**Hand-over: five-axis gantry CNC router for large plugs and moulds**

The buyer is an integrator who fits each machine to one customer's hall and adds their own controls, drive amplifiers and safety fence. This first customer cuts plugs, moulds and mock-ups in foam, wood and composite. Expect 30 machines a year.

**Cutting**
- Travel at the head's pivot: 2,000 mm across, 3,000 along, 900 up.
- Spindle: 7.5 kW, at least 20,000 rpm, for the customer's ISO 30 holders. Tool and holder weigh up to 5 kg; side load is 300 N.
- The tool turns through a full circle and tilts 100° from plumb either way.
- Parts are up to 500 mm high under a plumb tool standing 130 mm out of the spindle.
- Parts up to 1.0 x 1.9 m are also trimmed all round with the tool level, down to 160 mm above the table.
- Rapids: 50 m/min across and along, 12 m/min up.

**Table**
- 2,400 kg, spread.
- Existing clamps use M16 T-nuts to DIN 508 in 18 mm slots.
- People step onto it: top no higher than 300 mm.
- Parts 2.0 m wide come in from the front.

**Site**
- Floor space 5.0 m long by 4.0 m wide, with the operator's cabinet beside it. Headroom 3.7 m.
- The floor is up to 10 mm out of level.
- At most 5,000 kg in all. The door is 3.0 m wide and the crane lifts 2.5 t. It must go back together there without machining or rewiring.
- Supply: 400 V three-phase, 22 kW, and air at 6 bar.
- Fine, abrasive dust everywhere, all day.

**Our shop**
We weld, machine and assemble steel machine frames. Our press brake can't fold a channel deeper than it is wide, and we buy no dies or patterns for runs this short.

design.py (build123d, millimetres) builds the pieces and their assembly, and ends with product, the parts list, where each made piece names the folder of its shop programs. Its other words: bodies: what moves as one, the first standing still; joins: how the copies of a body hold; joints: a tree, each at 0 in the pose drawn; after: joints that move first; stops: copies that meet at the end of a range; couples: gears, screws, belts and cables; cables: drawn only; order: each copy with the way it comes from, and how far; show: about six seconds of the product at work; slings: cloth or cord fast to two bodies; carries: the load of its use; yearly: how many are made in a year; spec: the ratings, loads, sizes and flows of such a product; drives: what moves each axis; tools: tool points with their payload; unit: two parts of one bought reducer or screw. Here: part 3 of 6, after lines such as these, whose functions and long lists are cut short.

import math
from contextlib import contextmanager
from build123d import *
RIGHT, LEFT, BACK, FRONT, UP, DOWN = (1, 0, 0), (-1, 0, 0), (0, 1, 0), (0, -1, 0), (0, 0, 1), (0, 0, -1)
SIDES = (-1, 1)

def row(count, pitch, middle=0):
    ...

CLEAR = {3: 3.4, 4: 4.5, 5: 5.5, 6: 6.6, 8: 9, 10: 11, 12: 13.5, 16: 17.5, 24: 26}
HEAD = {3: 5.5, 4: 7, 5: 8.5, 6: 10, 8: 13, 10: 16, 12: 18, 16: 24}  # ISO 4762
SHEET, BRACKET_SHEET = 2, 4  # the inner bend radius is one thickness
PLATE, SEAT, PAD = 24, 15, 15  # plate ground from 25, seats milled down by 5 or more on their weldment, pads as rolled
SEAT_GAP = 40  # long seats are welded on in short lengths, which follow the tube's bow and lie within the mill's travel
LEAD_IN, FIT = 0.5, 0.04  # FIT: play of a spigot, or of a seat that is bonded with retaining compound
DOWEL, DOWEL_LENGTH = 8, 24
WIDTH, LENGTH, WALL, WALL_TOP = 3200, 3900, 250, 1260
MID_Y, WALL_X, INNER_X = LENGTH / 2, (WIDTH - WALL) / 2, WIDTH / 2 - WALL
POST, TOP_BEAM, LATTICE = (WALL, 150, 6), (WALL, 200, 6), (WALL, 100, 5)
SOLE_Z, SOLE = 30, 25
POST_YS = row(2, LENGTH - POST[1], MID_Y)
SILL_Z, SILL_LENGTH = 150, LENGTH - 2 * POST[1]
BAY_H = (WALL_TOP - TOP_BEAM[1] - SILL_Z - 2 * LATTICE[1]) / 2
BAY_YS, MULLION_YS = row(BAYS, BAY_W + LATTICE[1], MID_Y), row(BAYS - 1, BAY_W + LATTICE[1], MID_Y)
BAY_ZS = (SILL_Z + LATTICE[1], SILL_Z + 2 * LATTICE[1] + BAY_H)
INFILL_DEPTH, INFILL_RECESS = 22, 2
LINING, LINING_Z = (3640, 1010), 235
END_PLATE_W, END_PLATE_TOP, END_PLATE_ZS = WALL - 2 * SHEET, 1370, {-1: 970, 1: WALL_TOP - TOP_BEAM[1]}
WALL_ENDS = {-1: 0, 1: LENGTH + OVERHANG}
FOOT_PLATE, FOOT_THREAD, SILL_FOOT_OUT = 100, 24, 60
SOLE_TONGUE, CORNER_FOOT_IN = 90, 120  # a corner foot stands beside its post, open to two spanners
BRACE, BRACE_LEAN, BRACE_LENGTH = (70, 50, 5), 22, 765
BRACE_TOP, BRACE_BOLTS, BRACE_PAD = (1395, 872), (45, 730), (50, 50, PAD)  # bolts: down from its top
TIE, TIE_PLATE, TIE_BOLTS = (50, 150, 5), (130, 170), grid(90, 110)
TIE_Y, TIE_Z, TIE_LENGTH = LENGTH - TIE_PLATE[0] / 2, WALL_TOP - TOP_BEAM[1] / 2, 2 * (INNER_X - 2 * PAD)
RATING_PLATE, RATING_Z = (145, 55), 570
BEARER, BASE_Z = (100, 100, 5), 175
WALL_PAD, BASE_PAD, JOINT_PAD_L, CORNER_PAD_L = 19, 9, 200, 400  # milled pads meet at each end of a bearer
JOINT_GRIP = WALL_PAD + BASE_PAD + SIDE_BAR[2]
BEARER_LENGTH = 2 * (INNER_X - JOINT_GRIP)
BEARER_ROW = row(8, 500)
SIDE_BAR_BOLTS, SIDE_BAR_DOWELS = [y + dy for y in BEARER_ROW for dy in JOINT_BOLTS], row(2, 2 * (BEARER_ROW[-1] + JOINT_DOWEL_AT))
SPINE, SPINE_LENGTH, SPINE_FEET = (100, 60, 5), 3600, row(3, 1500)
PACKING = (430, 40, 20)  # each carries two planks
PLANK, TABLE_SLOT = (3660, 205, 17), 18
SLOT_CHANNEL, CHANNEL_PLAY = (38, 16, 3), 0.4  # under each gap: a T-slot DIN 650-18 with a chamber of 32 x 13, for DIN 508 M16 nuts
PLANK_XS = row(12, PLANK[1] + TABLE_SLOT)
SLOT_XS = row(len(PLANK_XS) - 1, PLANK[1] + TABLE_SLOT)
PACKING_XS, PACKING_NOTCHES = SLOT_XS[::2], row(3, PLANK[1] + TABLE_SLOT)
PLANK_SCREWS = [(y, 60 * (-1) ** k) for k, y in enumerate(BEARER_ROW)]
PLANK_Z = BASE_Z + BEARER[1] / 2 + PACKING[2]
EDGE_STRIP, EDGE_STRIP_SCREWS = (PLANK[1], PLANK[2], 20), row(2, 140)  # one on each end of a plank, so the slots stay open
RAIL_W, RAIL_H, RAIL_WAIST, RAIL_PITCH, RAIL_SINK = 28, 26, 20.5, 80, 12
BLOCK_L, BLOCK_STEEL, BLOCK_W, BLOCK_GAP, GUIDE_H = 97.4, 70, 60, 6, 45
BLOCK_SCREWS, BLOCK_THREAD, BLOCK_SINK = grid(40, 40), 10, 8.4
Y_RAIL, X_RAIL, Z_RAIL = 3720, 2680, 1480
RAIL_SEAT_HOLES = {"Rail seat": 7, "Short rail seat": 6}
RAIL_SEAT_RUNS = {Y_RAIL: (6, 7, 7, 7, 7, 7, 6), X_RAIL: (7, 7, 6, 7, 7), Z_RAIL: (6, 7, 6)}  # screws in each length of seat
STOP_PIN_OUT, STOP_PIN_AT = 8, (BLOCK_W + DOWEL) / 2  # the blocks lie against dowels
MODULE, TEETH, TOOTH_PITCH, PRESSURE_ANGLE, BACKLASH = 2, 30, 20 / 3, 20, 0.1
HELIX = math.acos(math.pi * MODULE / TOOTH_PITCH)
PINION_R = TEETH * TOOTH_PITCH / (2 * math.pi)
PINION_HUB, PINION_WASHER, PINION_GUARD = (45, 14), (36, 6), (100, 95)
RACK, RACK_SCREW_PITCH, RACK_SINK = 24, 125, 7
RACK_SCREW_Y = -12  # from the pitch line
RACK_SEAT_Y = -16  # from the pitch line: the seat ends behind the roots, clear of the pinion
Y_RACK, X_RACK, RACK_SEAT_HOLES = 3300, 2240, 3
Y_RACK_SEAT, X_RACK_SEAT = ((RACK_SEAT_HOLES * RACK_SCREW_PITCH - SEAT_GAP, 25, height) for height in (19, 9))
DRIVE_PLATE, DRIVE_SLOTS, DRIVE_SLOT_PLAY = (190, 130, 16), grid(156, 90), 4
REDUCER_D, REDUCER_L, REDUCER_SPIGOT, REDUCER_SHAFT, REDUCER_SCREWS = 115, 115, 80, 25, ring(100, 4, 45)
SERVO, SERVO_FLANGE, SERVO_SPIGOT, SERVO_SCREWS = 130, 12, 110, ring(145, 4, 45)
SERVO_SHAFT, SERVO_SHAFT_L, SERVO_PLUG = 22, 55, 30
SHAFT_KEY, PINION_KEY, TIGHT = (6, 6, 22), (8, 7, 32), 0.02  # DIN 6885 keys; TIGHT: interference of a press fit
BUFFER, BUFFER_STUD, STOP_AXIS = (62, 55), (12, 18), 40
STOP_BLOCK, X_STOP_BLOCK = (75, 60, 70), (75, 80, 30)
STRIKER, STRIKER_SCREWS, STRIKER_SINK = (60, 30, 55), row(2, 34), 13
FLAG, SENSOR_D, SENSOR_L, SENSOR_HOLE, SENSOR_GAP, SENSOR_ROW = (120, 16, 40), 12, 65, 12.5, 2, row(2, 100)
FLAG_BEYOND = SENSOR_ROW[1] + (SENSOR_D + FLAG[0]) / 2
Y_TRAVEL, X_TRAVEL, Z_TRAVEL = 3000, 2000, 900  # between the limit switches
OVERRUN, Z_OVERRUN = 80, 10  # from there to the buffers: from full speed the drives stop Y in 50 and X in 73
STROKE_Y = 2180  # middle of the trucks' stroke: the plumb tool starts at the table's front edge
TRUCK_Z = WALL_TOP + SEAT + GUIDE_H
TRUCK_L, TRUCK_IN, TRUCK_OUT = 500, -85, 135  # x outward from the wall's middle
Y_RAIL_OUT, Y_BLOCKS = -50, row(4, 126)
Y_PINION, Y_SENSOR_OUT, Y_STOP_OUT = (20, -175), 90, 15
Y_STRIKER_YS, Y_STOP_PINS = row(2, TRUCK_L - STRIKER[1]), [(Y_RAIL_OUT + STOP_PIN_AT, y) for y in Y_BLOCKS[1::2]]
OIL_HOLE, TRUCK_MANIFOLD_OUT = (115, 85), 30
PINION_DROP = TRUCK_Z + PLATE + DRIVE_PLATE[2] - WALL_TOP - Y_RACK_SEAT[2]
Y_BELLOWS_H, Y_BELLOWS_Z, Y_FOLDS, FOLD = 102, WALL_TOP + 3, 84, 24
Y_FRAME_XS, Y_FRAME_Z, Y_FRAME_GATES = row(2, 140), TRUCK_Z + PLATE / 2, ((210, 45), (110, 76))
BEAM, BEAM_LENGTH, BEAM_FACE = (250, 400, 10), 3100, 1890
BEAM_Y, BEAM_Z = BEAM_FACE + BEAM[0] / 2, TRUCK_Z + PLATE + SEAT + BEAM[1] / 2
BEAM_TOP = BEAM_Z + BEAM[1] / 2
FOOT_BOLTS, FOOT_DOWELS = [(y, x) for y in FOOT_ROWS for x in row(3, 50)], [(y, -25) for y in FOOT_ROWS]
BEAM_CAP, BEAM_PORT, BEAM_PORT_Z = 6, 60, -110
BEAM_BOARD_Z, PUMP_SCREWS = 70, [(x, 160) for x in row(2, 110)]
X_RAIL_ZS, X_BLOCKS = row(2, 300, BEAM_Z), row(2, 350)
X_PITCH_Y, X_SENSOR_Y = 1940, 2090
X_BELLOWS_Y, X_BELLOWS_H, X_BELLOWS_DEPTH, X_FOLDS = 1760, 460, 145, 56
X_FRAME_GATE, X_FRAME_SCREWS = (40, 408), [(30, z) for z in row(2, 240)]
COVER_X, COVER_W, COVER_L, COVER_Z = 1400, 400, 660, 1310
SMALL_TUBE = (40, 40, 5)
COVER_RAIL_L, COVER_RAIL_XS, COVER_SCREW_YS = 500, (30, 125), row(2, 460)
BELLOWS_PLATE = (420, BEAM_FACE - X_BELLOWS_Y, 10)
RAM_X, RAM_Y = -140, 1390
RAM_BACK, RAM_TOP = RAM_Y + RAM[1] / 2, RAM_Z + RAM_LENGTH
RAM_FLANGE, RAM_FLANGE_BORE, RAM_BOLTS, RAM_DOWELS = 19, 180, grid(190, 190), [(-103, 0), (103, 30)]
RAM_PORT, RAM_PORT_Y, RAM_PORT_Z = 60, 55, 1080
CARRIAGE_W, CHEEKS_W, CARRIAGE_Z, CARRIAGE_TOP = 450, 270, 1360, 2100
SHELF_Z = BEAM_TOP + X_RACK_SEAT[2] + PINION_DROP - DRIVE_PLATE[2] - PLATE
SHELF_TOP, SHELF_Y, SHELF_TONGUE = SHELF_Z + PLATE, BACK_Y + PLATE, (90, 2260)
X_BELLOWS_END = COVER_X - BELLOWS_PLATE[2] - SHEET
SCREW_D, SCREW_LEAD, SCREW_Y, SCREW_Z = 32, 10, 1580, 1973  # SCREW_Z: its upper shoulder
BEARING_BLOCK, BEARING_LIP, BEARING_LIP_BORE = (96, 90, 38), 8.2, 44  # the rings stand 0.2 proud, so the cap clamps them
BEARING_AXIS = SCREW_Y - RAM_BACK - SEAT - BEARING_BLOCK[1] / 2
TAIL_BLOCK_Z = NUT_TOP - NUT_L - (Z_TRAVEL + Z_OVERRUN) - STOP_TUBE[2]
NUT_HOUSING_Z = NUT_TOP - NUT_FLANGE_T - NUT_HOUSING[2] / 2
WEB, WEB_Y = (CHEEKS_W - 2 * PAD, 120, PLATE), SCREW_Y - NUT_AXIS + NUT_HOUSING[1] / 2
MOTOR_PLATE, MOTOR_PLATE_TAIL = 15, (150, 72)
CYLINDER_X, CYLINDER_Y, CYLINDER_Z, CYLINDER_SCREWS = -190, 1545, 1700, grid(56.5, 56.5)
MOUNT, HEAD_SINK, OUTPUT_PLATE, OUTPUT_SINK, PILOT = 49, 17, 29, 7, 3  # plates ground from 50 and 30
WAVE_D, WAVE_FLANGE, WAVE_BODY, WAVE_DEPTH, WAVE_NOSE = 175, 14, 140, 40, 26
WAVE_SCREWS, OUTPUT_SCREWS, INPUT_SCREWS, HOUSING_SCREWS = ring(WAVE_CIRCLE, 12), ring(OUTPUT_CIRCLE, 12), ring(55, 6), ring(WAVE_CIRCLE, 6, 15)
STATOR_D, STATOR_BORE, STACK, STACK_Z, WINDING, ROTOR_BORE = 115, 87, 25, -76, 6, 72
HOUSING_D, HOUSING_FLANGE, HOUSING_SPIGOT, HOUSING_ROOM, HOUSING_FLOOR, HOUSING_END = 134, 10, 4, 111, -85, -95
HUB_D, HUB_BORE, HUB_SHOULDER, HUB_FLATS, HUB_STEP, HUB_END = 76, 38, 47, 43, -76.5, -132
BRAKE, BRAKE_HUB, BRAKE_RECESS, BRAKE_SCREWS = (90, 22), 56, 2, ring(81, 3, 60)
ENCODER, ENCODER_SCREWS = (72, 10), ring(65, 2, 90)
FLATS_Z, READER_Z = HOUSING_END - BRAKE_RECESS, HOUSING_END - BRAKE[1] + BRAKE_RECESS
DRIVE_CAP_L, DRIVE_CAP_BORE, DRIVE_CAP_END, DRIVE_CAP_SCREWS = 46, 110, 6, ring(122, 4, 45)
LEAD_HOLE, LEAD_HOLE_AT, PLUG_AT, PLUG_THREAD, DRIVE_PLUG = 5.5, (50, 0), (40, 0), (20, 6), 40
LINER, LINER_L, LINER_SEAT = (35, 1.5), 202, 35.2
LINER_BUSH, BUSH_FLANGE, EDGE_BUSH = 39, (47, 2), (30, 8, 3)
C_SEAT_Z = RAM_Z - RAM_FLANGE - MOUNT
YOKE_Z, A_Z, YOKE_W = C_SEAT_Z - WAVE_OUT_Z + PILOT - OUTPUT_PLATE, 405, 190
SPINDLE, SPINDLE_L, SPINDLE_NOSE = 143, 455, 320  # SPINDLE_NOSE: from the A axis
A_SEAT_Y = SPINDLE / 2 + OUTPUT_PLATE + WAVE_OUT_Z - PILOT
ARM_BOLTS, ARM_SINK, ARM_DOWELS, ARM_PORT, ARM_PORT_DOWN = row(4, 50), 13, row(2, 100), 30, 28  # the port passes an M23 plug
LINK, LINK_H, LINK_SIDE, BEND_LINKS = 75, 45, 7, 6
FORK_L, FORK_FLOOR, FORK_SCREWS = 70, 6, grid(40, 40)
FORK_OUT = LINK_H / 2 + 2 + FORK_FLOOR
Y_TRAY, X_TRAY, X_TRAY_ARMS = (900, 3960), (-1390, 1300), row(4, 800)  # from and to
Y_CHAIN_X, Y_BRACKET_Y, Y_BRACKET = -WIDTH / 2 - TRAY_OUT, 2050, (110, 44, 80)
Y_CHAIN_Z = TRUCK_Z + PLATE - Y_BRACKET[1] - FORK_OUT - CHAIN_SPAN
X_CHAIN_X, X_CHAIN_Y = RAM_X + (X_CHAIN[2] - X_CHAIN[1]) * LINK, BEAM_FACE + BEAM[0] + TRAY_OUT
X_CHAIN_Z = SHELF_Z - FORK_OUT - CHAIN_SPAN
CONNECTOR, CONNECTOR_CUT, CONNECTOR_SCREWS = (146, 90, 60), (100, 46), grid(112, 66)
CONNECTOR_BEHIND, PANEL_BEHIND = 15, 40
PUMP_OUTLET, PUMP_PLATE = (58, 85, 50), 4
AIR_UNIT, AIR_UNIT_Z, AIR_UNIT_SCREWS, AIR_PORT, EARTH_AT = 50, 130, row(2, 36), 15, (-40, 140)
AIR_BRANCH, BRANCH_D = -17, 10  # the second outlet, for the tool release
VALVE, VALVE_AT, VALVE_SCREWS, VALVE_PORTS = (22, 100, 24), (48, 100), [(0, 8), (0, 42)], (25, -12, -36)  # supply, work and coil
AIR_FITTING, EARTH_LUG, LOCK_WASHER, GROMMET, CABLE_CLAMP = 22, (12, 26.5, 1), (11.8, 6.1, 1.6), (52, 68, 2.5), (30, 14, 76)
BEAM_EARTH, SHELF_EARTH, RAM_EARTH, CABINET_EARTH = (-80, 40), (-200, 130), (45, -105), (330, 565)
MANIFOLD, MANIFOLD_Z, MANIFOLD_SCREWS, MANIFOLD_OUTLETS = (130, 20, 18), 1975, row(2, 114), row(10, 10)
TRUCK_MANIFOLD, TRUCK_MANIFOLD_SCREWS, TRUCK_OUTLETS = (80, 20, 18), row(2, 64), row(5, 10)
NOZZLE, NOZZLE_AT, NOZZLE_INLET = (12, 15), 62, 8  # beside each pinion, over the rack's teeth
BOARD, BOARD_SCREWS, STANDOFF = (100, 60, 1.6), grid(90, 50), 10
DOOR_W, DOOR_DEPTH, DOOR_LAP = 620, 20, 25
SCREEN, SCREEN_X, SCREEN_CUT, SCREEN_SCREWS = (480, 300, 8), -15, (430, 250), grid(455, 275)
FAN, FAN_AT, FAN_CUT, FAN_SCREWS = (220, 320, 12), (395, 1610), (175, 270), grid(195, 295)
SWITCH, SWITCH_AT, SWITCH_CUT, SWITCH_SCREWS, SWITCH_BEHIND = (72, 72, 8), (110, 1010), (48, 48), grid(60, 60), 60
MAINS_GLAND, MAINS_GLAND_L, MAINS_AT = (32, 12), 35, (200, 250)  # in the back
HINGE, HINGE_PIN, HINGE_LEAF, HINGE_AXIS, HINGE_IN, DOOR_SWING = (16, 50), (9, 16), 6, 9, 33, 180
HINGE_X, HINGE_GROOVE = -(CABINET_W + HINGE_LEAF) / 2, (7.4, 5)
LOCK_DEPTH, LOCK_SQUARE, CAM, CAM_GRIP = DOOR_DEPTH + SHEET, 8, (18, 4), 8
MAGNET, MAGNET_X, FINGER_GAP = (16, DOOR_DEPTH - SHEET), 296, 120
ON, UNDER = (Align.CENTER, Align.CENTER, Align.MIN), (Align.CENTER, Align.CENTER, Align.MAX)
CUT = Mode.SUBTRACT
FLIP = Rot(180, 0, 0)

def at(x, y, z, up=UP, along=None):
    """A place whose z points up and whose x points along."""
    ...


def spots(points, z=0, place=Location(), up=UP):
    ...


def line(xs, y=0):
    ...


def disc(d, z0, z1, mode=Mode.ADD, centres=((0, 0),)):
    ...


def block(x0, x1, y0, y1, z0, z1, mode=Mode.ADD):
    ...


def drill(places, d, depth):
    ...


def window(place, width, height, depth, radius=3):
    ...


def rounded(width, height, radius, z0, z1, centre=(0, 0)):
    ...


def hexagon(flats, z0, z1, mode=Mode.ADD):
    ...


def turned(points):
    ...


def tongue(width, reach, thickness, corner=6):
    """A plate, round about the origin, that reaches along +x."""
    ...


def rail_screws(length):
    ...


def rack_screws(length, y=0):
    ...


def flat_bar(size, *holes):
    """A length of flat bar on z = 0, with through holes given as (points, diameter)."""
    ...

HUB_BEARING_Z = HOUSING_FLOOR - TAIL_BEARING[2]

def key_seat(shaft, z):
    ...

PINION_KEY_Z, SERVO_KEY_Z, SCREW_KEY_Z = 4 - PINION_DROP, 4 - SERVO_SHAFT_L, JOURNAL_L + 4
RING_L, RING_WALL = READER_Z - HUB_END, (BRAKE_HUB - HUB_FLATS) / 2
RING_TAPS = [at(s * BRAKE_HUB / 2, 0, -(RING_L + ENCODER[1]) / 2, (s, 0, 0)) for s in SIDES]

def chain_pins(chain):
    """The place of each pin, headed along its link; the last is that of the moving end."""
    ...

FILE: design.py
def make_chain(chain):
    width, links = chain[0], [pin * Pos(LINK / 2, 0) for pin in chain_pins(chain)[:-1]]
    with BuildPart() as carrier:
        with BuildSketch(Plane.XY.offset(-width / 2), Plane.XY.offset(width / 2 - LINK_SIDE)):
            with Locations(*links):
                SlotOverall(LINK + LINK_H / 2, LINK_H)
        extrude(amount=LINK_SIDE)
        with Locations(*[link * Pos(0, s * (LINK_H / 2 - 2)) for link in links for s in SIDES]):
            Box(LINK / 2, 3, width - LINK_SIDE)
    return carrier.part


def make_chain_end(chain):
    half = chain[0] / 2
    with BuildPart() as fork:
        block(-FORK_L / 2, FORK_L / 2, -FORK_OUT, LINK_H / 3, -half - 4, half + 4)
        block(-FORK_L / 2, FORK_L / 2, FORK_FLOOR - FORK_OUT, LINK_H, -half, half, CUT)
        drill(spots(FORK_SCREWS, 0, at(0, -FORK_OUT, 0, FRONT)), 5, FORK_FLOOR)
    return fork.part


def make_oil_pump():
    top = PUMP_SCREWS[0][1]
    with BuildPart() as pump:
        rounded(130, 230, 5, 0, PUMP_PLATE, (0, top - 100))
        rounded(124, 120, 12, PUMP_PLATE, 118, (0, PUMP_OUTLET[1] - 80))  # tank
        rounded(2 * PUMP_OUTLET[0], 76, 6, PUMP_PLATE, 110, (0, PUMP_OUTLET[1] + 16))
        with Locations(at(0, PUMP_OUTLET[1], 80, BACK)):  # filler cap
            Cylinder(22, 70, align=ON)
        drill(spots(PUMP_SCREWS, PUMP_PLATE), CLEAR[6], PUMP_PLATE)
    return pump.part


def make_oil_manifold():
    return flat_bar(MANIFOLD, (line(MANIFOLD_SCREWS), CLEAR[5]))


def make_truck_manifold():
    return flat_bar(TRUCK_MANIFOLD, (line(TRUCK_MANIFOLD_SCREWS), CLEAR[5]))


def make_oil_nozzle():
    flats, length = NOZZLE
    with BuildPart() as nozzle:
        disc(6, -8, 0)
        hexagon(flats, 0, length - 3)
        disc(4, length - 3, length)
    return nozzle.part


def make_release_valve():
    with BuildPart() as valve:
        rounded(*VALVE[:2], 2, 0, VALVE[2])
        with Locations(at(0, VALVE[1] / 2, VALVE[2] / 2, BACK)):  # silencer of the exhaust
            Cylinder(6, 18, align=ON)
        drill(spots(VALVE_SCREWS, VALVE[2]), CLEAR[4], VALVE[2])
    return valve.part


def make_air_unit():
    with BuildPart() as unit:
        rounded(AIR_UNIT, AIR_UNIT, 4, 0, AIR_UNIT)
        with Locations(at(0, -AIR_UNIT * 1.4, AIR_UNIT / 2, BACK)):  # bowl below, knob above
            Cylinder(18, AIR_UNIT * 2.5, align=ON)
        disc(AIR_PORT - 1, -AIR_FITTING, 0)  # push-in outlets
        disc(BRANCH_D, -AIR_FITTING, 0, centres=[(0, AIR_BRANCH)])
        with Locations(at(-AIR_UNIT / 2, 0, AIR_UNIT / 2, LEFT)):  # coupling for the shop's air
            Cylinder(6, AIR_FITTING, align=ON)
        drill(spots(line(AIR_UNIT_SCREWS), up=DOWN), 5, 10)
    return unit.part


def make_earth_lug():
    across, length, thickness = EARTH_LUG
    with BuildPart() as lug:
        disc(across, 0, thickness)
        block(0, length, -2.4, 2.4, 0, thickness)
        with Locations(at(length / 2, 0, 3.5, RIGHT)):
            Cylinder(3.3, length / 2, align=ON)
        disc(6.4, 0, thickness, CUT)
    return lug.part


def make_grommet(panel):
    bore, outside, lip = GROMMET
    with BuildPart() as grommet:
        turned([(bore, lip), (bore, -panel - lip), (outside, -panel - lip), (outside, -panel), (RAM_PORT, -panel), (RAM_PORT, 0), (outside, 0), (outside, lip)])
    return grommet.part


def make_liner_bush():
    (flange, thick), d = BUSH_FLANGE, LINER_BUSH + 2 * TIGHT
    with BuildPart() as bush:
        turned([(LINER_SEAT, -DRIVE_CAP_END), (d - 2 * LEAD_IN, -DRIVE_CAP_END), (d, LEAD_IN - DRIVE_CAP_END), (d, 0), (flange, 0), (flange, thick), (LINER_SEAT, thick)])
    return bush.part


def make_cap_plug():
    (flange, thick), d = BUSH_FLANGE, LINER_BUSH + 0.4
    with BuildPart() as plug:
        turned([(0, -DRIVE_CAP_END), (d, -DRIVE_CAP_END), (d, 0), (flange, 0), (flange, thick), (0, thick)])
    return plug.part


def make_edge_bush():
    (bore, length, lip), d = EDGE_BUSH, LINER[0] - 2 * LINER[1] + 2 * TIGHT
    with BuildPart() as bush:
        turned([(bore, -length), (d, -length), (d, 0), (LINER[0], 0), (LINER[0], lip), (bore, lip)])
        fillet(bush.edges().filter_by(GeomType.CIRCLE).group_by(Axis.Z)[-1].sort_by(SortBy.RADIUS)[0], 2)
    return bush.part


def make_tube_plug():
    width, height, wall = SMALL_TUBE
    with BuildPart() as plug:
        rounded(width, height, 2 * wall, 0, 4)
        rounded(width - 2 * wall + 2 * TIGHT, height - 2 * wall + 2 * TIGHT, 2 * wall, -14, 0)
    return plug.part


def make_cable_clamp():
    eye, width, _ = CABLE_CLAMP
    with BuildPart() as clamp:
        disc(8, -12, 0)
        hexagon(width - 1, 0, ARM_PORT_DOWN)
        with Locations(at(0, 0, ARM_PORT_DOWN, RIGHT)):
            Cylinder(eye / 2 + 3, width)
            Cylinder(eye / 2, 2 * width, mode=CUT)
    return clamp.part


def panel_unit(size, cut, screws, behind):
    rounded(size[0], size[1], 6, 0, size[2])
    rounded(cut[0] - 2, cut[1] - 2, 4, -behind, 0)
    drill(spots(screws, up=DOWN), 4, 7)


def make_connector():
    with BuildPart() as connector:
        panel_unit(CONNECTOR, CONNECTOR_CUT, CONNECTOR_SCREWS, CONNECTOR_BEHIND)
    return connector.part


def make_screen():
    with BuildPart() as screen:
        panel_unit(SCREEN, SCREEN_CUT, SCREEN_SCREWS, PANEL_BEHIND)
        window(at(0, 0, SCREEN[2]), *SCREEN_CUT, 1)
    return screen.part


def make_filter_fan():
    with BuildPart() as fan:
        panel_unit(FAN, FAN_CUT, FAN_SCREWS, PANEL_BEHIND)
        with Locations(*[(0, y, FAN[2]) for y in row(17, 16)]):
            Box(FAN_CUT[0], 9, FAN[2], mode=CUT)
    return fan.part


def make_main_switch():
    with BuildPart() as switch:
        panel_unit(SWITCH, SWITCH_CUT, SWITCH_SCREWS, SWITCH_BEHIND)
        disc(8.1, -20, SWITCH[2], CUT)
    return switch.part


def make_switch_handle():
    with BuildPart() as handle:
        disc(8, -19.9, SWITCH[2] + 1)
        disc(36, SWITCH[2] + 0.1, SWITCH[2] + 8)
        rounded(12, 46, 4, SWITCH[2] + 0.1, SWITCH[2] + 26)
    return handle.part


def make_mains_gland():
    (thread, length), cable = MAINS_GLAND, 18
    with BuildPart() as gland:
        disc(thread, -length, 0)
        hexagon(41, 0, 7)
        turned([(0, 7), (39, 7), (39, MAINS_GLAND_L - 6), (28, MAINS_GLAND_L), (0, MAINS_GLAND_L)])
        disc(cable, -length, MAINS_GLAND_L, CUT)
    return gland.part


def make_door_lock():
    with BuildPart() as lock:
        rounded(30, 100, 10, 0, 8)
        disc(22, 0.2 - LOCK_DEPTH, 0)
        disc(14.1, -LOCK_DEPTH, 8, CUT)
    return lock.part


def make_door_magnet():
    with BuildPart() as magnet:
        disc(MAGNET[0], 0, MAGNET[1])
        drill([at(0, 0, 0, DOWN)], 4, 7)
    return magnet.part


def make_earth_stud():
    with BuildPart() as stud:
        disc(12, 0, 2)
        disc(6, 2, 12)
    return stud.part


def make_lock_handle():
    end = -LOCK_DEPTH - CAM[1]
    with BuildPart() as handle:
        rounded(18, 70, 6, 8.1, 16, (0, -8))
        disc(14, -LOCK_DEPTH, 10)
        block(-LOCK_SQUARE / 2, LOCK_SQUARE / 2, -LOCK_SQUARE / 2, LOCK_SQUARE / 2, end + 0.2, 0)
        drill([at(0, 0, end, DOWN)], 6, 10)
    return handle.part


def make_lock_cam(lock_x):
    with BuildPart() as cam:
        tongue(CAM[0], DOOR_W / 2 - DOOR_LAP + CAM_GRIP - lock_x, CAM[1])
        chamfer(cam.edges().group_by(Axis.Z)[0], CAM[1] / 2)  # the lead-in draws the door shut
        Box(LOCK_SQUARE + 0.1, LOCK_SQUARE + 0.1, CAM[1], align=ON, mode=CUT)
    return cam.part


def make_button(head):
    with BuildPart() as button:
        turned([(0, -PANEL_BEHIND), (22, -PANEL_BEHIND), (22, 0), (30, 0), (30, 10), (head, 12), (head, head / 2 + 3), (head - 6, head / 2 + 6), (0, head / 2 + 6)])
    return button.part


def hinge_barrel(end, leaf):
    """Half a weld-on flag hinge along z; its leaf reaches along +x."""
    d, length = HINGE
    turned([(0, 0), (d, 0), (d, end * (length / 2 - 3)), (d / 2, end * length / 2), (0, end * length / 2)][::end])
    block(0, leaf, -HINGE_LEAF / 2, HINGE_LEAF / 2, 0, end * (length / 2 - 3))


HINGE_TAP, HINGE_WALL = at(0, -HINGE[0] / 2, HINGE_PIN[1] / 2, FRONT), (HINGE[0] - HINGE_GROOVE[0]) / 2


def make_hinge_pin_half():
    (d, length), groove = HINGE_PIN, row(2, HINGE_GROOVE[1], HINGE_PIN[1] / 2)
    with BuildPart() as half:
        hinge_barrel(-1, 30)
        disc(d, 0, length)
        disc(d, *groove, CUT)
        disc(HINGE_GROOVE[0], *groove)
    return half.part


def make_hinge_socket_half():
    with BuildPart() as half:
        hinge_barrel(1, -HINGE_X - DOOR_W / 2)
        disc(HINGE_PIN[0] + 0.2, 0, HINGE_PIN[1] + 1, CUT)
        drill([HINGE_TAP], 4, HINGE_WALL)
    return half.part


# ================================================================ Where each copy stands, in the order of assembly
PLACES, BODIES, JOINS, ORDER = {}, {"frame": []}, [], []
BENCH, EARTHS = [ORDER], {}
FASTENERS = {"Cap screw": "ISO4762", "Button screw": "ISO7380", "Countersunk screw": "ISO10642", "Set screw": "ISO4026", "Washer": "ISO7089", "Dowel": "ISO2338"}


def point(place, *local):
    return [round(v, 3) for v in (place * Pos(*(local or (0, 0, 0)))).position]


def way(place, local=UP):
    return [round(v, 6) for v in (place * Pos(*local)).position - place.position]


def copy(name, body, place, **joins):
    """One more copy of a piece; joins name its mates by kind."""
    PLACES.setdefault(name, []).append(place)
    label = f"{name}-{len(PLACES[name])}"
    BODIES.setdefault(body, []).append(label)
    for kind, mates in joins.items():
        JOINS.extend([label, mate, kind] for mate in ([mates] if isinstance(mates, str) else mates))
    return label


def step(labels, comes_from=UP, travel=100):
    BENCH[-1].append({"put": labels, "from": list(comes_from), "travel": travel} if BENCH[-1] else {"put": labels})
    return labels


def put(name, body, place, comes_from=None, travel=100, **joins):
    return step([copy(name, body, place, **joins)], comes_from or way(place), travel)[0]


def put_all(name, body, places, travel=40, **joins):
    return step([copy(name, body, place, **joins) for place in places], way(places[0]), travel)


def by_path(*moves):
    """The last step comes by these moves, from its place outward."""
    BENCH[-1][-1] = {"put": BENCH[-1][-1]["put"], "path": [list(move) for move in moves]}


def screws(size, body, places, kind="Cap screw", washer=0):
    thread, length = size.split("x")
    if washer:
        put_all(f"Washer {thread}", body, places, 10)
    return put_all(f"{kind} {size}", body, [place * Pos(0, 0, washer) for place in places], int(length) + 2)


@contextmanager
def group(name, comes_from, travel):
    """What is built aside, and then goes in as one."""
    steps = []
    BENCH.append(steps)
    yield
    BENCH.pop()
    ORDER.insert(sum("group" in s for s in ORDER), {"group": name, "steps": steps})
    first = all("group" in s for s in BENCH[-1])
    BENCH[-1].append({"put": ["@" + name]} if first else {"put": ["@" + name], "from": list(comes_from), "travel": travel})


def rail_seats(length, body, place, on):
    names, start, places = {holes: name for name, holes in RAIL_SEAT_HOLES.items()}, -(length + SEAT_GAP) / 2, {}
    for holes in RAIL_SEAT_RUNS[length]:
        places.setdefault(names[holes], []).append(place * Pos(start + holes * RAIL_PITCH / 2, 0))
        start += holes * RAIL_PITCH
    for name, alike in places.items():
        put_all(name, body, alike, weld=on)


def rack_seats(name, size, length, body, rack, on):
    middles = rack_screws(length, RACK_SEAT_Y)[RACK_SEAT_HOLES // 2::RACK_SEAT_HOLES]
    put_all(name, body, spots(middles, -size[2], rack), weld=on)


def joint_pads(of, face, comes_from, on):
    """Six along the middle, and a longer one with a dowel at each corner."""
    corners = [face * at(e * BEARER_ROW[-1], 0, 0, UP, (e, 0, 0)) for e in SIDES]
    for name, places in ((f"{of} joint pad", spots(line(BEARER_ROW[1:-1]), 0, face)), (f"{of} corner pad", corners)):
        step([copy(name, "frame", place, weld=on) for place in places], comes_from, 40)


def guide(name, length, fixed, moving, place, blocks):
    """A rail, and its blocks slid on from the end; gives the places of the blocks' tops."""
    put(name, fixed, place)
    screws("M8x25", fixed, spots(rail_screws(length), RAIL_H - RAIL_SINK, place))
    for x in blocks:
        put("Guide block", moving, place * Pos(x, 0), way(place, RIGHT), length / 2 - x + BLOCK_L / 2 + 1)
    return [place * Pos(x, 0, GUIDE_H) for x in blocks]


def x_guide(place, blocks):
    """This rail lies between two plates: it is laid with its blocks on, and they are pushed aside for the last screws."""
    _, *riders = step([copy("X rail", "bridge", place), *[copy("Guide block", "carriage", place * Pos(x, 0)) for x in blocks]], way(place))
    covered = [hole for hole in rail_screws(X_RAIL) if any(abs(hole[0] - x) < (BLOCK_L + HEAD[8]) / 2 for x in blocks)]
    for holes in ([hole for hole in rail_screws(X_RAIL) if hole not in covered], covered):
        screws("M8x25", "bridge", spots(holes, RAIL_H - RAIL_SINK, place))
    BENCH[-1][-1]["aside"] = {rider: [2 * RAIL_PITCH, 0, 0] for rider in riders}
    return [place * Pos(x, 0, GUIDE_H) for x in blocks]


def rack_under(drive, shift=0):
    return drive * Pos(PINION_R, shift, -PINION_DROP) * Rot(0, 0, 90)

def rack_drive(name, body, drive, servo, servo_turn=0):
    """Slotted plate, reducer, pinion and servo; the rack lies toward the drive's +x."""
    pinion, rotor, motor = f"{name} pinion", f"{name} rotor", drive * Rot(0, 0, servo_turn)
    flange = motor * Pos(0, 0, REDUCER_L)
    with group(f"{name} drive", way(drive, (0, math.sin(HELIX), math.cos(HELIX))), 90):
        _, output, hub = step([copy("Reducer case", body, drive), copy("Reducer output", pinion, drive), copy("Reducer input", rotor, motor)])
        put("Drive plate", body, drive * Pos(0, 0, -DRIVE_PLATE[2]), DOWN)
        screws("M8x30", body, spots(REDUCER_SCREWS, -DRIVE_PLATE[2], drive, DOWN), "Countersunk screw")
        put("Pinion key", pinion, drive * key_seat(REDUCER_SHAFT, PINION_KEY_Z), way(drive, RIGHT), 20)
        wheel = put("Pinion", pinion, drive * Pos(0, 0, -PINION_DROP), DOWN, 50, press=output)
        put("Pinion washer", pinion, drive * at(0, 0, -PINION_DROP, DOWN), travel=20)
        screws("M8x20", pinion, [drive * at(0, 0, -PINION_DROP - PINION_WASHER[1], DOWN)], "Countersunk screw")
        with group(f"{name} servo", UP, 70):
            case, shaft = step([copy(servo, body, flange), copy(f"{servo} rotor", rotor, flange)])
            put("Shaft key", rotor, flange * key_seat(SERVO_SHAFT, SERVO_KEY_Z), way(motor, RIGHT), 20)
        screws("M8x25", body, spots(SERVO_SCREWS, SERVO_FLANGE, flange))
    by_path(way(drive, (-2.2 * MODULE, 0, 0)), (0, 0, 90))  # lowered, then slid into mesh
    screws("M10x35", body, spots(DRIVE_SLOTS, 0, drive), washer=2)
    return {"name": name, "on": body, "at": point(drive), "pinion": wheel, "output": output, "input": hub, "by": [case, shaft]}


def end_stop(name, size, body, face, on):
    """A block welded on, whose buffer looks along the z of face; the x of face points away from the weld."""
    put(name, body, face * Pos(size[0] / 2, 0, -size[2]), way(face, RIGHT), weld=on)
    return face * Pos(STOP_AXIS, 0)


def striker(body, place, size, grip):
    label = put("Striker", body, place, travel=30)
    screws(size, body, spots(line(STRIKER_SCREWS), -grip, place, DOWN))
    return label


def stop_pins(body, places, plate):
    put_all("Dowel 8x24", body, [place * Pos(0, 0, STOP_PIN_OUT - DOWEL_LENGTH) for place in places], 20, press=plate)


def limit_switches(body, tops):
    """Through a plate, at these places on its top."""
    drop = PLATE + (TRUCK_Z - WALL_TOP if body == "bridge" else SHELF_Z - BEAM_TOP) - FLAG[2] - SENSOR_GAP
    put_all("Limit switch", body, [top * Pos(0, 0, -drop) for top in tops], 60)
    put_all("Switch nut", body, tops)
    put_all("Switch nut", body, [top * Pos(0, 0, -PLATE) * FLIP for top in tops], 20)
    return [top * Pos(0, 0, SENSOR_L - drop) for top in tops]


def sensor_board(body, place):
    put_all("Standoff", body, spots(BOARD_SCREWS, 0, place), 10)
    put("Sensor board", body, place * Pos(0, 0, STANDOFF), travel=30)
    screws("M3x6", body, spots(BOARD_SCREWS, STANDOFF + BOARD[2], place))
    return place * Pos(0, 0, STANDOFF + BOARD[2])


def cable_chain(name, chain, fixed, moving, place, comes_from, grips):
    ends = (place, place * chain_pins(chain)[-1])
    step([copy(name, fixed, place), copy(f"{name} end", fixed, ends[0]), copy(f"{name} end", moving, ends[1])], comes_from, 400)
    return [(size, body, spots(FORK_SCREWS, grip, end * at(0, -FORK_OUT, 0, FRONT))) for end, body, (size, grip) in zip(ends, (fixed, moving), grips)]


def rotary_drive(name, fixed, moving, seat, in_the_cap):
    """Reducer, frameless motor, brake and encoder, on a mount that is already there."""
    rotor, rear, back = f"{name} rotor", way(seat, DOWN), seat * Pos(0, 0, HOUSING_END)
    _, output, generator = step([copy("Wave housing", fixed, seat), copy("Wave output", moving, seat), copy("Wave generator", rotor, seat)], way(seat), 60)
    screws("M6x25", fixed, spots(WAVE_SCREWS, WAVE_FLANGE, seat))
    hub = put("Rotor hub", rotor, seat, rear, 20)
    screws("M4x35", rotor, spots(INPUT_SCREWS, HUB_STEP, seat, DOWN))
    magnets = put("Motor rotor", rotor, seat * Pos(0, 0, STACK_Z), rear, glue=hub)
    bearing, reader = seat * Pos(0, 0, HUB_BEARING_Z), seat * Pos(0, 0, READER_Z)
    step([copy("Hub bearing outer ring", fixed, bearing), copy("Hub bearing inner ring", rotor, bearing, press=hub)], rear, 60)
    with group(f"{name} motor housing", rear, 110):
        housing = put("Motor housing", fixed, seat)
        stator = put("Motor stator", fixed, seat, travel=50, glue=housing)
    screws("M6x20", fixed, spots(HOUSING_SCREWS, -MOUNT - HOUSING_FLANGE, seat, DOWN))
    step([copy("Brake", fixed, back), copy("Brake disc", rotor, back)], rear, 50)
    screws("M4x30", fixed, spots(BRAKE_SCREWS, -BRAKE[1], back, DOWN))
    step([copy("Encoder", fixed, reader), copy("Encoder ring", rotor, reader)], rear, 30)
    screws("M3x16", fixed, spots(ENCODER_SCREWS, -ENCODER[1], reader, DOWN))
    for tap in RING_TAPS:  # they bear on the flats, and the ring keeps the brake's hub on
        screws("M4x6", rotor, [reader * tap * Pos(0, 0, 6 - RING_WALL)], "Set screw")
    with group(f"{name} cap", rear, 50):
        cap = put("Drive cap", fixed, back)
        put(in_the_cap, fixed, back * at(0, 0, -DRIVE_CAP_L, DOWN), travel=15, press=cap)
    screws("M4x55", fixed, spots(DRIVE_CAP_SCREWS, -DRIVE_CAP_L, back, DOWN))
    put("Drive socket", fixed, back * at(*PLUG_AT, -DRIVE_CAP_L, DOWN), travel=15)
    return {"name": name, "on": fixed, "seat": seat, "output": output, "generator": generator, "by": [stator, magnets]}


def earth(body, place):
    """A lug on bare metal, under a screw of its own."""
    put("Earth lug", body, place, travel=20)
    put("Lock washer", body, place * Pos(0, 0, EARTH_LUG[2]), travel=20)
    screws("M6x10", body, [place * Pos(0, 0, EARTH_LUG[2] + LOCK_WASHER[2])])
    EARTHS[body] = place


def tray_arms(body, places, mates):
    return [put("Tray arm", body, place, weld=mate) for place, mate in zip(places, mates)]


HANDS = {-1: "left", 1: "right"}
Y_TRAY_Z, X_TRAY_Z = Y_CHAIN_Z - FORK_OUT - SHEET, X_CHAIN_Z - FORK_OUT - SHEET

# ---------------------------------------------------------------- Base
# Every weldment is stress-relieved at 600 C, and only then are its seats milled and drilled; each piece lists its own share of this
JOINT = {s: at(s * INNER_X, MID_Y, BASE_Z, (-s, 0, 0)) for s in SIDES}
BRACES = {s: Pos(s * BRACE_TOP[0], -BRACE_PAD[2] - BRACE[1] / 2, BRACE_TOP[1]) * Rot(0, 0, 90 - 90 * s) * Rot(0, BRACE_LEAN, 0) for s in SIDES}
BRACE_PADS = {s: [at(x, 0, z, FRONT) for x, _, z in (point(BRACES[s], 0, 0, -down) for down in BRACE_BOLTS)] for s in SIDES}
SPINE_Z = BASE_Z - BEARER[1] / 2 - SPINE[1]

spine = put("Spine", "frame", at(0, MID_Y, SPINE_Z + SPINE[1] / 2, BACK))
bearers = [put("Bearer", "frame", at(-BEARER_LENGTH / 2, MID_Y + y, BASE_Z, RIGHT), UP, weld=spine) for y in BEARER_ROW]
base_bars = {s: put("Base side bar", "frame", JOINT[s] * Pos(0, 0, WALL_PAD + BASE_PAD), (s, 0, 0), weld=bearers) for s in SIDES}
for s in SIDES:
    joint_pads("Base", JOINT[s] * Pos(0, 0, WALL_PAD), (s, 0, 0), base_bars[s])
cross_members = [put("Bearer", "frame", at(-BEARER_LENGTH / 2, y, BASE_Z, RIGHT), UP, 120, weld=base_bars.values()) for y in row(2, LENGTH - BEARER[0], MID_Y)]
packing = [put_all("Packing bar", "frame", [at(x, MID_Y + y, PLANK_Z - PACKING[2], UP, ((-1) ** k, 0, 0)) for x in PACKING_XS], weld=bearers[k]) for k, y in enumerate(BEARER_ROW)]
step([copy("Slot channel", "frame", at(x, MID_Y, PLANK_Z - SLOT_CHANNEL[1], UP, BACK), weld=[bars[k // 2] for bars in packing]) for k, x in enumerate(SLOT_XS)])  # tacked into the milled notches
put_all("Brace pad", "frame", [BRACE_PADS[s][1] for s in SIDES], weld=cross_members[0])
step([copy("Foot plate", "frame", Pos(0, MID_Y + y, SPINE_Z - SOLE), weld=spine) for y in SPINE_FEET], DOWN, 20)
for y in SPINE_FEET:
    put("Spine foot", "frame", Pos(0, MID_Y + y), DOWN, 60)

# ---------------------------------------------------------------- Walls: welded and finished in the same way, then bolted and dowelled to the base
TRUCKS = {s: Pos(s * WALL_X, MID_Y, TRUCK_Z) for s in SIDES}
Y_DRIVES = {s: TRUCKS[s] * at(s * Y_PINION[0], Y_PINION[1], PLATE + DRIVE_PLATE[2], UP, (s, 0, 0)) for s in SIDES}
Y_RACKS = {s: rack_under(Y_DRIVES[s], s * (STROKE_Y - MID_Y)) for s in SIDES}
Y_SEATS = {s: at(s * (WALL_X + Y_RAIL_OUT), STROKE_Y, WALL_TOP, UP, BACK) for s in SIDES}
TIE_PADS = {s: at(s * INNER_X, TIE_Y, TIE_Z, (-s, 0, 0)) for s in SIDES}
INLET = at(Y_CHAIN_X, Y_TRAY[0], Y_TRAY_Z + CONNECTOR[1] / 2 + 5, FRONT)
Y_ARMS = [at(-WIDTH / 2, y, Y_TRAY_Z - SMALL_TUBE[1] / 2, LEFT) for y in (*MULLION_YS, POST_YS[1])]
y_stops = {}
for s in SIDES:
    x, out = s * WALL_X, (s, 0, 0)
    with group(f"{HANDS[s]} wall", out, 300):
        sill = put("Sill", "frame", at(x, MID_Y, SILL_Z + LATTICE[1] / 2, (0, s, 0), out))
        lower = put_all("Mullion", "frame", [Pos(x, y, BAY_ZS[0]) for y in MULLION_YS], weld=sill)
        mid_rail = put("Mid rail", "frame", at(x, POST[1], BAY_ZS[1] - LATTICE[1] / 2, BACK), UP, weld=lower)
        upper = put_all("Mullion", "frame", [Pos(x, y, BAY_ZS[1]) for y in MULLION_YS], weld=mid_rail)
        posts = [put("Post", "frame", Pos(x, y, SOLE_Z + SOLE), (0, e, 0), weld=[sill, mid_rail]) for e, y in zip(SIDES, POST_YS)]
        top_beam = put("Top beam", "frame", at(x, 0, WALL_TOP - TOP_BEAM[1] / 2, BACK), UP, weld=posts + upper)
        for e, y, post in zip(SIDES, POST_YS, posts):
            put("Sole plate", "frame", at(x, y, SOLE_Z, UP, (-e, 0, 0)), DOWN, 15, weld=post)
            end = at(x, WALL_ENDS[e], END_PLATE_ZS[e], (0, e, 0), (-e, 0, 0))
            if e < 0:
                put("Wall end plate", "frame", end, weld=[top_beam, post])
            else:
                put("Rear end plate", "frame", end, weld=top_beam)
            face = at(x + s * Y_STOP_OUT, STROKE_Y + e * ((Y_TRAVEL + TRUCK_L) / 2 + OVERRUN + BUFFER[1]), WALL_TOP, (0, -e, 0), UP)
            y_stops[s, e] = end_stop("Stop block", STOP_BLOCK, "frame", face, top_beam)
            put("Switch flag", "frame", at(x + s * Y_SENSOR_OUT, STROKE_Y + e * (Y_TRAVEL / 2 + FLAG_BEYOND), WALL_TOP, UP, BACK), weld=top_beam)
        rail_seats(Y_RAIL, "frame", Y_SEATS[s], top_beam)
        rack_seats("Y rack seat", Y_RACK_SEAT, Y_RACK, "frame", Y_RACKS[s], top_beam)
        joint_pads("Wall", JOINT[s], way(JOINT[s]), sill)
        put("Foot plate", "frame", Pos(x + s * SILL_FOOT_OUT, MID_Y, SILL_Z - SOLE), DOWN, 20, weld=sill)
        put("Brace pad", "frame", BRACE_PADS[s][0], weld=posts[0])
        put("Tie pad", "frame", TIE_PADS[s], weld=top_beam)
        put("Lining", "frame", at(s * INNER_X, MID_Y, LINING_Z + LINING[1] / 2, (-s, 0, 0)), weld=[sill, mid_rail, *posts])  # stitch-welded
        for z, below in zip(BAY_ZS, (sill, mid_rail)):
            panels = [at(s * (WIDTH / 2 - INFILL_RECESS), y, z + BAY_H / 2, (-s, 0, 0)) for y in BAY_YS]
            step([copy("Infill panel", "frame", place, weld=[below, mid_rail if below == sill else top_beam]) for place in panels], out, 40)
        if s < 0:
            arms = tray_arms("frame", Y_ARMS, [*upper, posts[1]])
            trays = [put("Y chain tray", "frame", at(Y_CHAIN_X, y, Y_TRAY_Z, UP, BACK), weld=pair) for y, pair in ((Y_TRAY[0], arms[:2]), (sum(Y_TRAY) / 2, arms[2:]))]
            put("Connector plate", "frame", INLET, weld=trays[0])
        for e, y in zip(SIDES, POST_YS):
            foot = Pos(x, y - e * CORNER_FOOT_IN)
            put("Levelling foot", "frame", foot, DOWN, 80)
            put("Foot nut", "frame", foot * Pos(0, 0, SOLE_Z + SOLE))
            by_path((0, 0, 50), (s * WALL, 0, 0))
        foot = Pos(x + s * SILL_FOOT_OUT, MID_Y)
        with group(f"{HANDS[s]} sill foot", DOWN, 60):
            put("Tall levelling foot", "frame", foot)
            put("Foot nut", "frame", foot * Pos(0, 0, SILL_Z - SOLE) * FLIP, UP, 80)
    put_all("Dowel 12x36", "frame", spots(line(SIDE_BAR_DOWELS), 2, JOINT[s]), press=base_bars[s])
    screws("M16x35", "frame", spots(line(SIDE_BAR_BOLTS), JOINT_GRIP, JOINT[s]))

with group("rear tie", BACK, 200):
    tie = put("Rear tie", "frame", at(-TIE_LENGTH / 2, TIE_Y, TIE_Z, RIGHT))
    for s in SIDES:
        put("Tie flange", "frame", TIE_PADS[s] * Pos(0, 0, PAD), (s, 0, 0), weld=tie)
for s in SIDES:
    screws("M12x30", "frame", spots(TIE_BOLTS, 2 * PAD, TIE_PADS[s]), washer=2.5)
    put("Brace", "frame", BRACES[s], FRONT)
    put_all("Brace sleeve", "frame", [pad * Pos(0, 0, BRACE_PAD[2]) for pad in BRACE_PADS[s]], 60)
    screws("M10x65", "frame", [pad * Pos(0, 0, BRACE_PAD[2] + BRACE[1]) for pad in BRACE_PADS[s]], washer=2)
put("Rating plate", "frame", at(WALL_X, 0, RATING_Z, FRONT), glue=posts[0])

# ---------------------------------------------------------------- Table
PLANKS = [at(x, MID_Y, PLANK_Z, UP, BACK) for x in PLANK_XS]
planks = put_all("Table plank", "frame", PLANKS)
screws("M8x30", "frame", [seat for plank in PLANKS for seat in spots(PLANK_SCREWS, PLANK[2], plank)], "Countersunk screw")
for e in SIDES:
    edges = [at(x, MID_Y + e * PLANK[0] / 2, PLANK_Z + PLANK[2] / 2, (0, e, 0)) for x in PLANK_XS]
    put_all("Table edge strip", "frame", edges, 20)
    screws("M6x30", "frame", [seat for edge in edges for seat in spots(line(EDGE_STRIP_SCREWS), EDGE_STRIP[2], edge)])

# ---------------------------------------------------------------- Y axis
TRUCK_MANIFOLDS = {s: TRUCKS[s] * at(s * TRUCK_MANIFOLD_OUT, 0, 0, DOWN, BACK) for s in SIDES}
y_drives, y_racks, y_switches, y_buffers, y_strikers, y_frames = {}, {}, {}, {}, {}, {}
for s in SIDES:
    tops = guide("Y rail", Y_RAIL, "frame", "bridge", Y_SEATS[s] * Pos(0, 0, SEAT), [MID_Y - STROKE_Y + y for y in Y_BLOCKS])
    y_racks[s] = put("Y rack", "frame", Y_RACKS[s])
    screws("M6x25", "frame", spots(rack_screws(Y_RACK, RACK_SCREW_Y), RACK - RACK_SINK, Y_RACKS[s]))
    with group(f"{HANDS[s]} truck", UP, 100):
        truck = put(f"{HANDS[s].title()} truck plate", "bridge", TRUCKS[s])
        stop_pins("bridge", [TRUCKS[s] * at(s * x, y, 0, DOWN) for x, y in Y_STOP_PINS], truck)
        for e, y in zip(SIDES, Y_STRIKER_YS):
            y_strikers[s, e] = striker("bridge", TRUCKS[s] * at(s * Y_STOP_OUT, y, 0, DOWN), "M12x30", PLATE - STRIKER_SINK)
        put("Truck manifold", "bridge", TRUCK_MANIFOLDS[s], travel=30)
        screws("M5x25", "bridge", spots(line(TRUCK_MANIFOLD_SCREWS), TRUCK_MANIFOLD[2], TRUCK_MANIFOLDS[s]))
        put("Oil nozzle", "bridge", Y_DRIVES[s] * at(PINION_R, s * NOZZLE_AT, -DRIVE_PLATE[2] - PLATE, DOWN), travel=20)
        y_switches[s] = limit_switches("bridge", [TRUCKS[s] * Pos(s * Y_SENSOR_OUT, y, PLATE) for y in SENSOR_ROW])
    screws("M8x25", "bridge", [seat for top in tops for seat in spots(BLOCK_SCREWS, PLATE - BLOCK_SINK, top)])
    y_drives[s] = rack_drive(f"y {HANDS[s]}", "bridge", Y_DRIVES[s], "Y servo")
    for e in SIDES:
        y_buffers[s, e] = put("Oil damper", "frame", y_stops[s, e])
        put("Damper nut", "frame", y_stops[s, e], travel=60)  # over the button
        put("Damper nut", "frame", y_stops[s, e] * Pos(0, 0, -STOP_BLOCK[2]) * FLIP)
        by_path((0, e * 25, 0), (0, 0, 100))  # off the damper's tail, then up
        for body, y, looks in (("bridge", MID_Y + e * TRUCK_L / 2, e), ("frame", WALL_ENDS[e], -e)):
            frame = at(s * WALL_X, y, Y_BELLOWS_Z, (0, looks, 0), (-looks, 0, 0))
            y_frames[s, e, body] = put("Y bellows frame", body, frame, travel=20)
            screws("M5x10", body, spots(line(Y_FRAME_XS, Y_FRAME_Z - Y_BELLOWS_Z), SHEET, frame), "Button screw")

# ---------------------------------------------------------------- Bridge beam and X axis
BEAM_FEET = {s: at(s * WALL_X, BEAM_Y, TRUCK_Z + PLATE, UP, (0, s, 0)) for s in SIDES}
BEAM_CAPS = {s: at(s * BEAM_LENGTH / 2, BEAM_Y, BEAM_Z, (s, 0, 0), (0, s, 0)) for s in SIDES}
X_DRIVE = at(RAM_X, X_PITCH_Y + PINION_R, SHELF_TOP + DRIVE_PLATE[2], UP, FRONT)
X_RACK_PLACE = rack_under(X_DRIVE, -RAM_X)
X_SEATS = [at(0, BEAM_FACE, z, FRONT) for z in X_RAIL_ZS]
X_ARMS = [at(x, BEAM_FACE + BEAM[0], X_TRAY_Z - SMALL_TUBE[1] / 2, BACK) for x in X_TRAY_ARMS]
x_stops, x_buffers, x_frames, beam_feet = {}, {}, {}, {}
with group("beam", UP, 500):
    beam = put("Bridge beam", "bridge", at(-BEAM_LENGTH / 2, BEAM_Y, BEAM_Z, RIGHT))
    for seat in X_SEATS:
        rail_seats(X_RAIL, "bridge", seat, beam)
    rack_seats("X rack seat", X_RACK_SEAT, X_RACK, "bridge", X_RACK_PLACE, beam)
    for s in SIDES:
        beam_feet[s] = put("Beam foot", "bridge", BEAM_FEET[s], DOWN, weld=beam)
        put("Beam cap", "bridge", BEAM_CAPS[s], weld=beam)
        backing = put("Bellows plate", "bridge", at(s * (COVER_X - BELLOWS_PLATE[2]), BEAM_FACE - BELLOWS_PLATE[1] / 2, BEAM_Z, (s, 0, 0), (0, 0, -s)), FRONT, weld=beam)
        step([copy("Cover rail", "bridge", at(s * (COVER_X + x), MID_Y, BEAM_TOP + SMALL_TUBE[1] / 2, BACK), weld=beam) for x in COVER_RAIL_XS])
        face = at(s * ((X_TRAVEL + CARRIAGE_W) / 2 + OVERRUN + BUFFER[1]), BEAM_FACE, BEAM_Z, (-s, 0, 0), FRONT)
        x_stops[s] = end_stop("X stop block", X_STOP_BLOCK, "bridge", face, [beam, backing])
        put("Switch flag", "bridge", Pos(s * (X_TRAVEL / 2 + FLAG_BEYOND), X_SENSOR_Y, BEAM_TOP), weld=beam)
    arms = tray_arms("bridge", X_ARMS, [beam] * len(X_ARMS))
    for x, pair in ((X_TRAY[0], arms[:2]), (sum(X_TRAY) / 2, arms[2:])):
        put("X chain tray", "bridge", Pos(x, X_CHAIN_Y, X_TRAY_Z), weld=pair)
    x_tops = [top for seat in X_SEATS for top in x_guide(seat * Pos(0, 0, SEAT), [RAM_X + x for x in X_BLOCKS])]
    x_rack = put("X rack", "bridge", X_RACK_PLACE)
    screws("M6x25", "bridge", spots(rack_screws(X_RACK, RACK_SCREW_Y), RACK - RACK_SINK, X_RACK_PLACE))
    for s in SIDES:
        x_buffers[s] = put("Buffer", "bridge", x_stops[s], travel=30)
        frame = at(s * X_BELLOWS_END, X_BELLOWS_Y, BEAM_Z, (s, 0, 0))
        x_frames[s] = put("X bellows frame", "bridge", frame, FRONT, 150)
        screws("M5x10", "bridge", spots(X_FRAME_SCREWS, 0, frame, DOWN), "Button screw")
for s in SIDES:
    put_all("Dowel 8x24", "bridge", spots(FOOT_DOWELS, SEAT - DOWEL_LENGTH, BEAM_FEET[s]), press=beam_feet[s])
    screws("M12x35", "bridge", spots(FOOT_BOLTS, SEAT, BEAM_FEET[s]))
for k, place in enumerate(PLACES["Cover rail"]):
    for e in SIDES:
        put("Tube plug", "bridge", place * at(0, 0, e * COVER_RAIL_L / 2, (0, 0, e)), travel=20, press=f"Cover rail-{k + 1}")
BRIDGE_BOARD = sensor_board("bridge", BEAM_CAPS[-1] * Pos(0, BEAM_BOARD_Z, BEAM_CAP))
earth("bridge", BEAM_CAPS[-1] * at(*BEAM_EARTH, BEAM_CAP, UP, FRONT))
for s in SIDES:
    put("Beam grommet", "bridge", BEAM_CAPS[s] * Pos(0, BEAM_PORT_Z, BEAM_CAP), travel=20)
PUMP = BEAM_CAPS[1] * Pos(0, 0, BEAM_CAP)
put("Oil pump", "bridge", PUMP)
screws("M6x10", "bridge", spots(PUMP_SCREWS, PUMP_PLATE, PUMP))

# ---------------------------------------------------------------- Ram, carriage and head: built together, then hung on the X blocks
SCREW = Pos(RAM_X, SCREW_Y, SCREW_Z)
Z_MOTOR = Pos(RAM_X, SCREW_Y, RAM_TOP + RAM_FLANGE + MOTOR_PLATE) * Rot(0, 0, -90)
C_SEAT, A_SEAT = at(RAM_X, RAM_Y, C_SEAT_Z, DOWN), at(RAM_X, RAM_Y + A_SEAT_Y, A_Z, FRONT, UP)
YOKE, CRADLE = at(RAM_X, RAM_Y, YOKE_Z, UP, BACK), at(RAM_X, RAM_Y + SPINDLE / 2, A_Z, BACK, LEFT)
SPINDLE_PLACE = at(RAM_X, RAM_Y, A_Z, LEFT, UP)
BEARING_BLOCKS = (Pos(RAM_X, SCREW_Y - BEARING_AXIS, SCREW_Z - BEARING_LIP), Pos(RAM_X, SCREW_Y - BEARING_AXIS, TAIL_BLOCK_Z) * Rot(0, 180, 0))
BEARING_PADS = [place * at(0, -BEARING_BLOCK[1] / 2 - SEAT, BEARING_BLOCK[2] / 2, BACK) for place in BEARING_BLOCKS]
BALANCE, WEB_PLACE = Pos(RAM_X + CYLINDER_X, CYLINDER_Y, CYLINDER_Z), at(RAM_X, WEB_Y, NUT_HOUSING_Z, BACK)
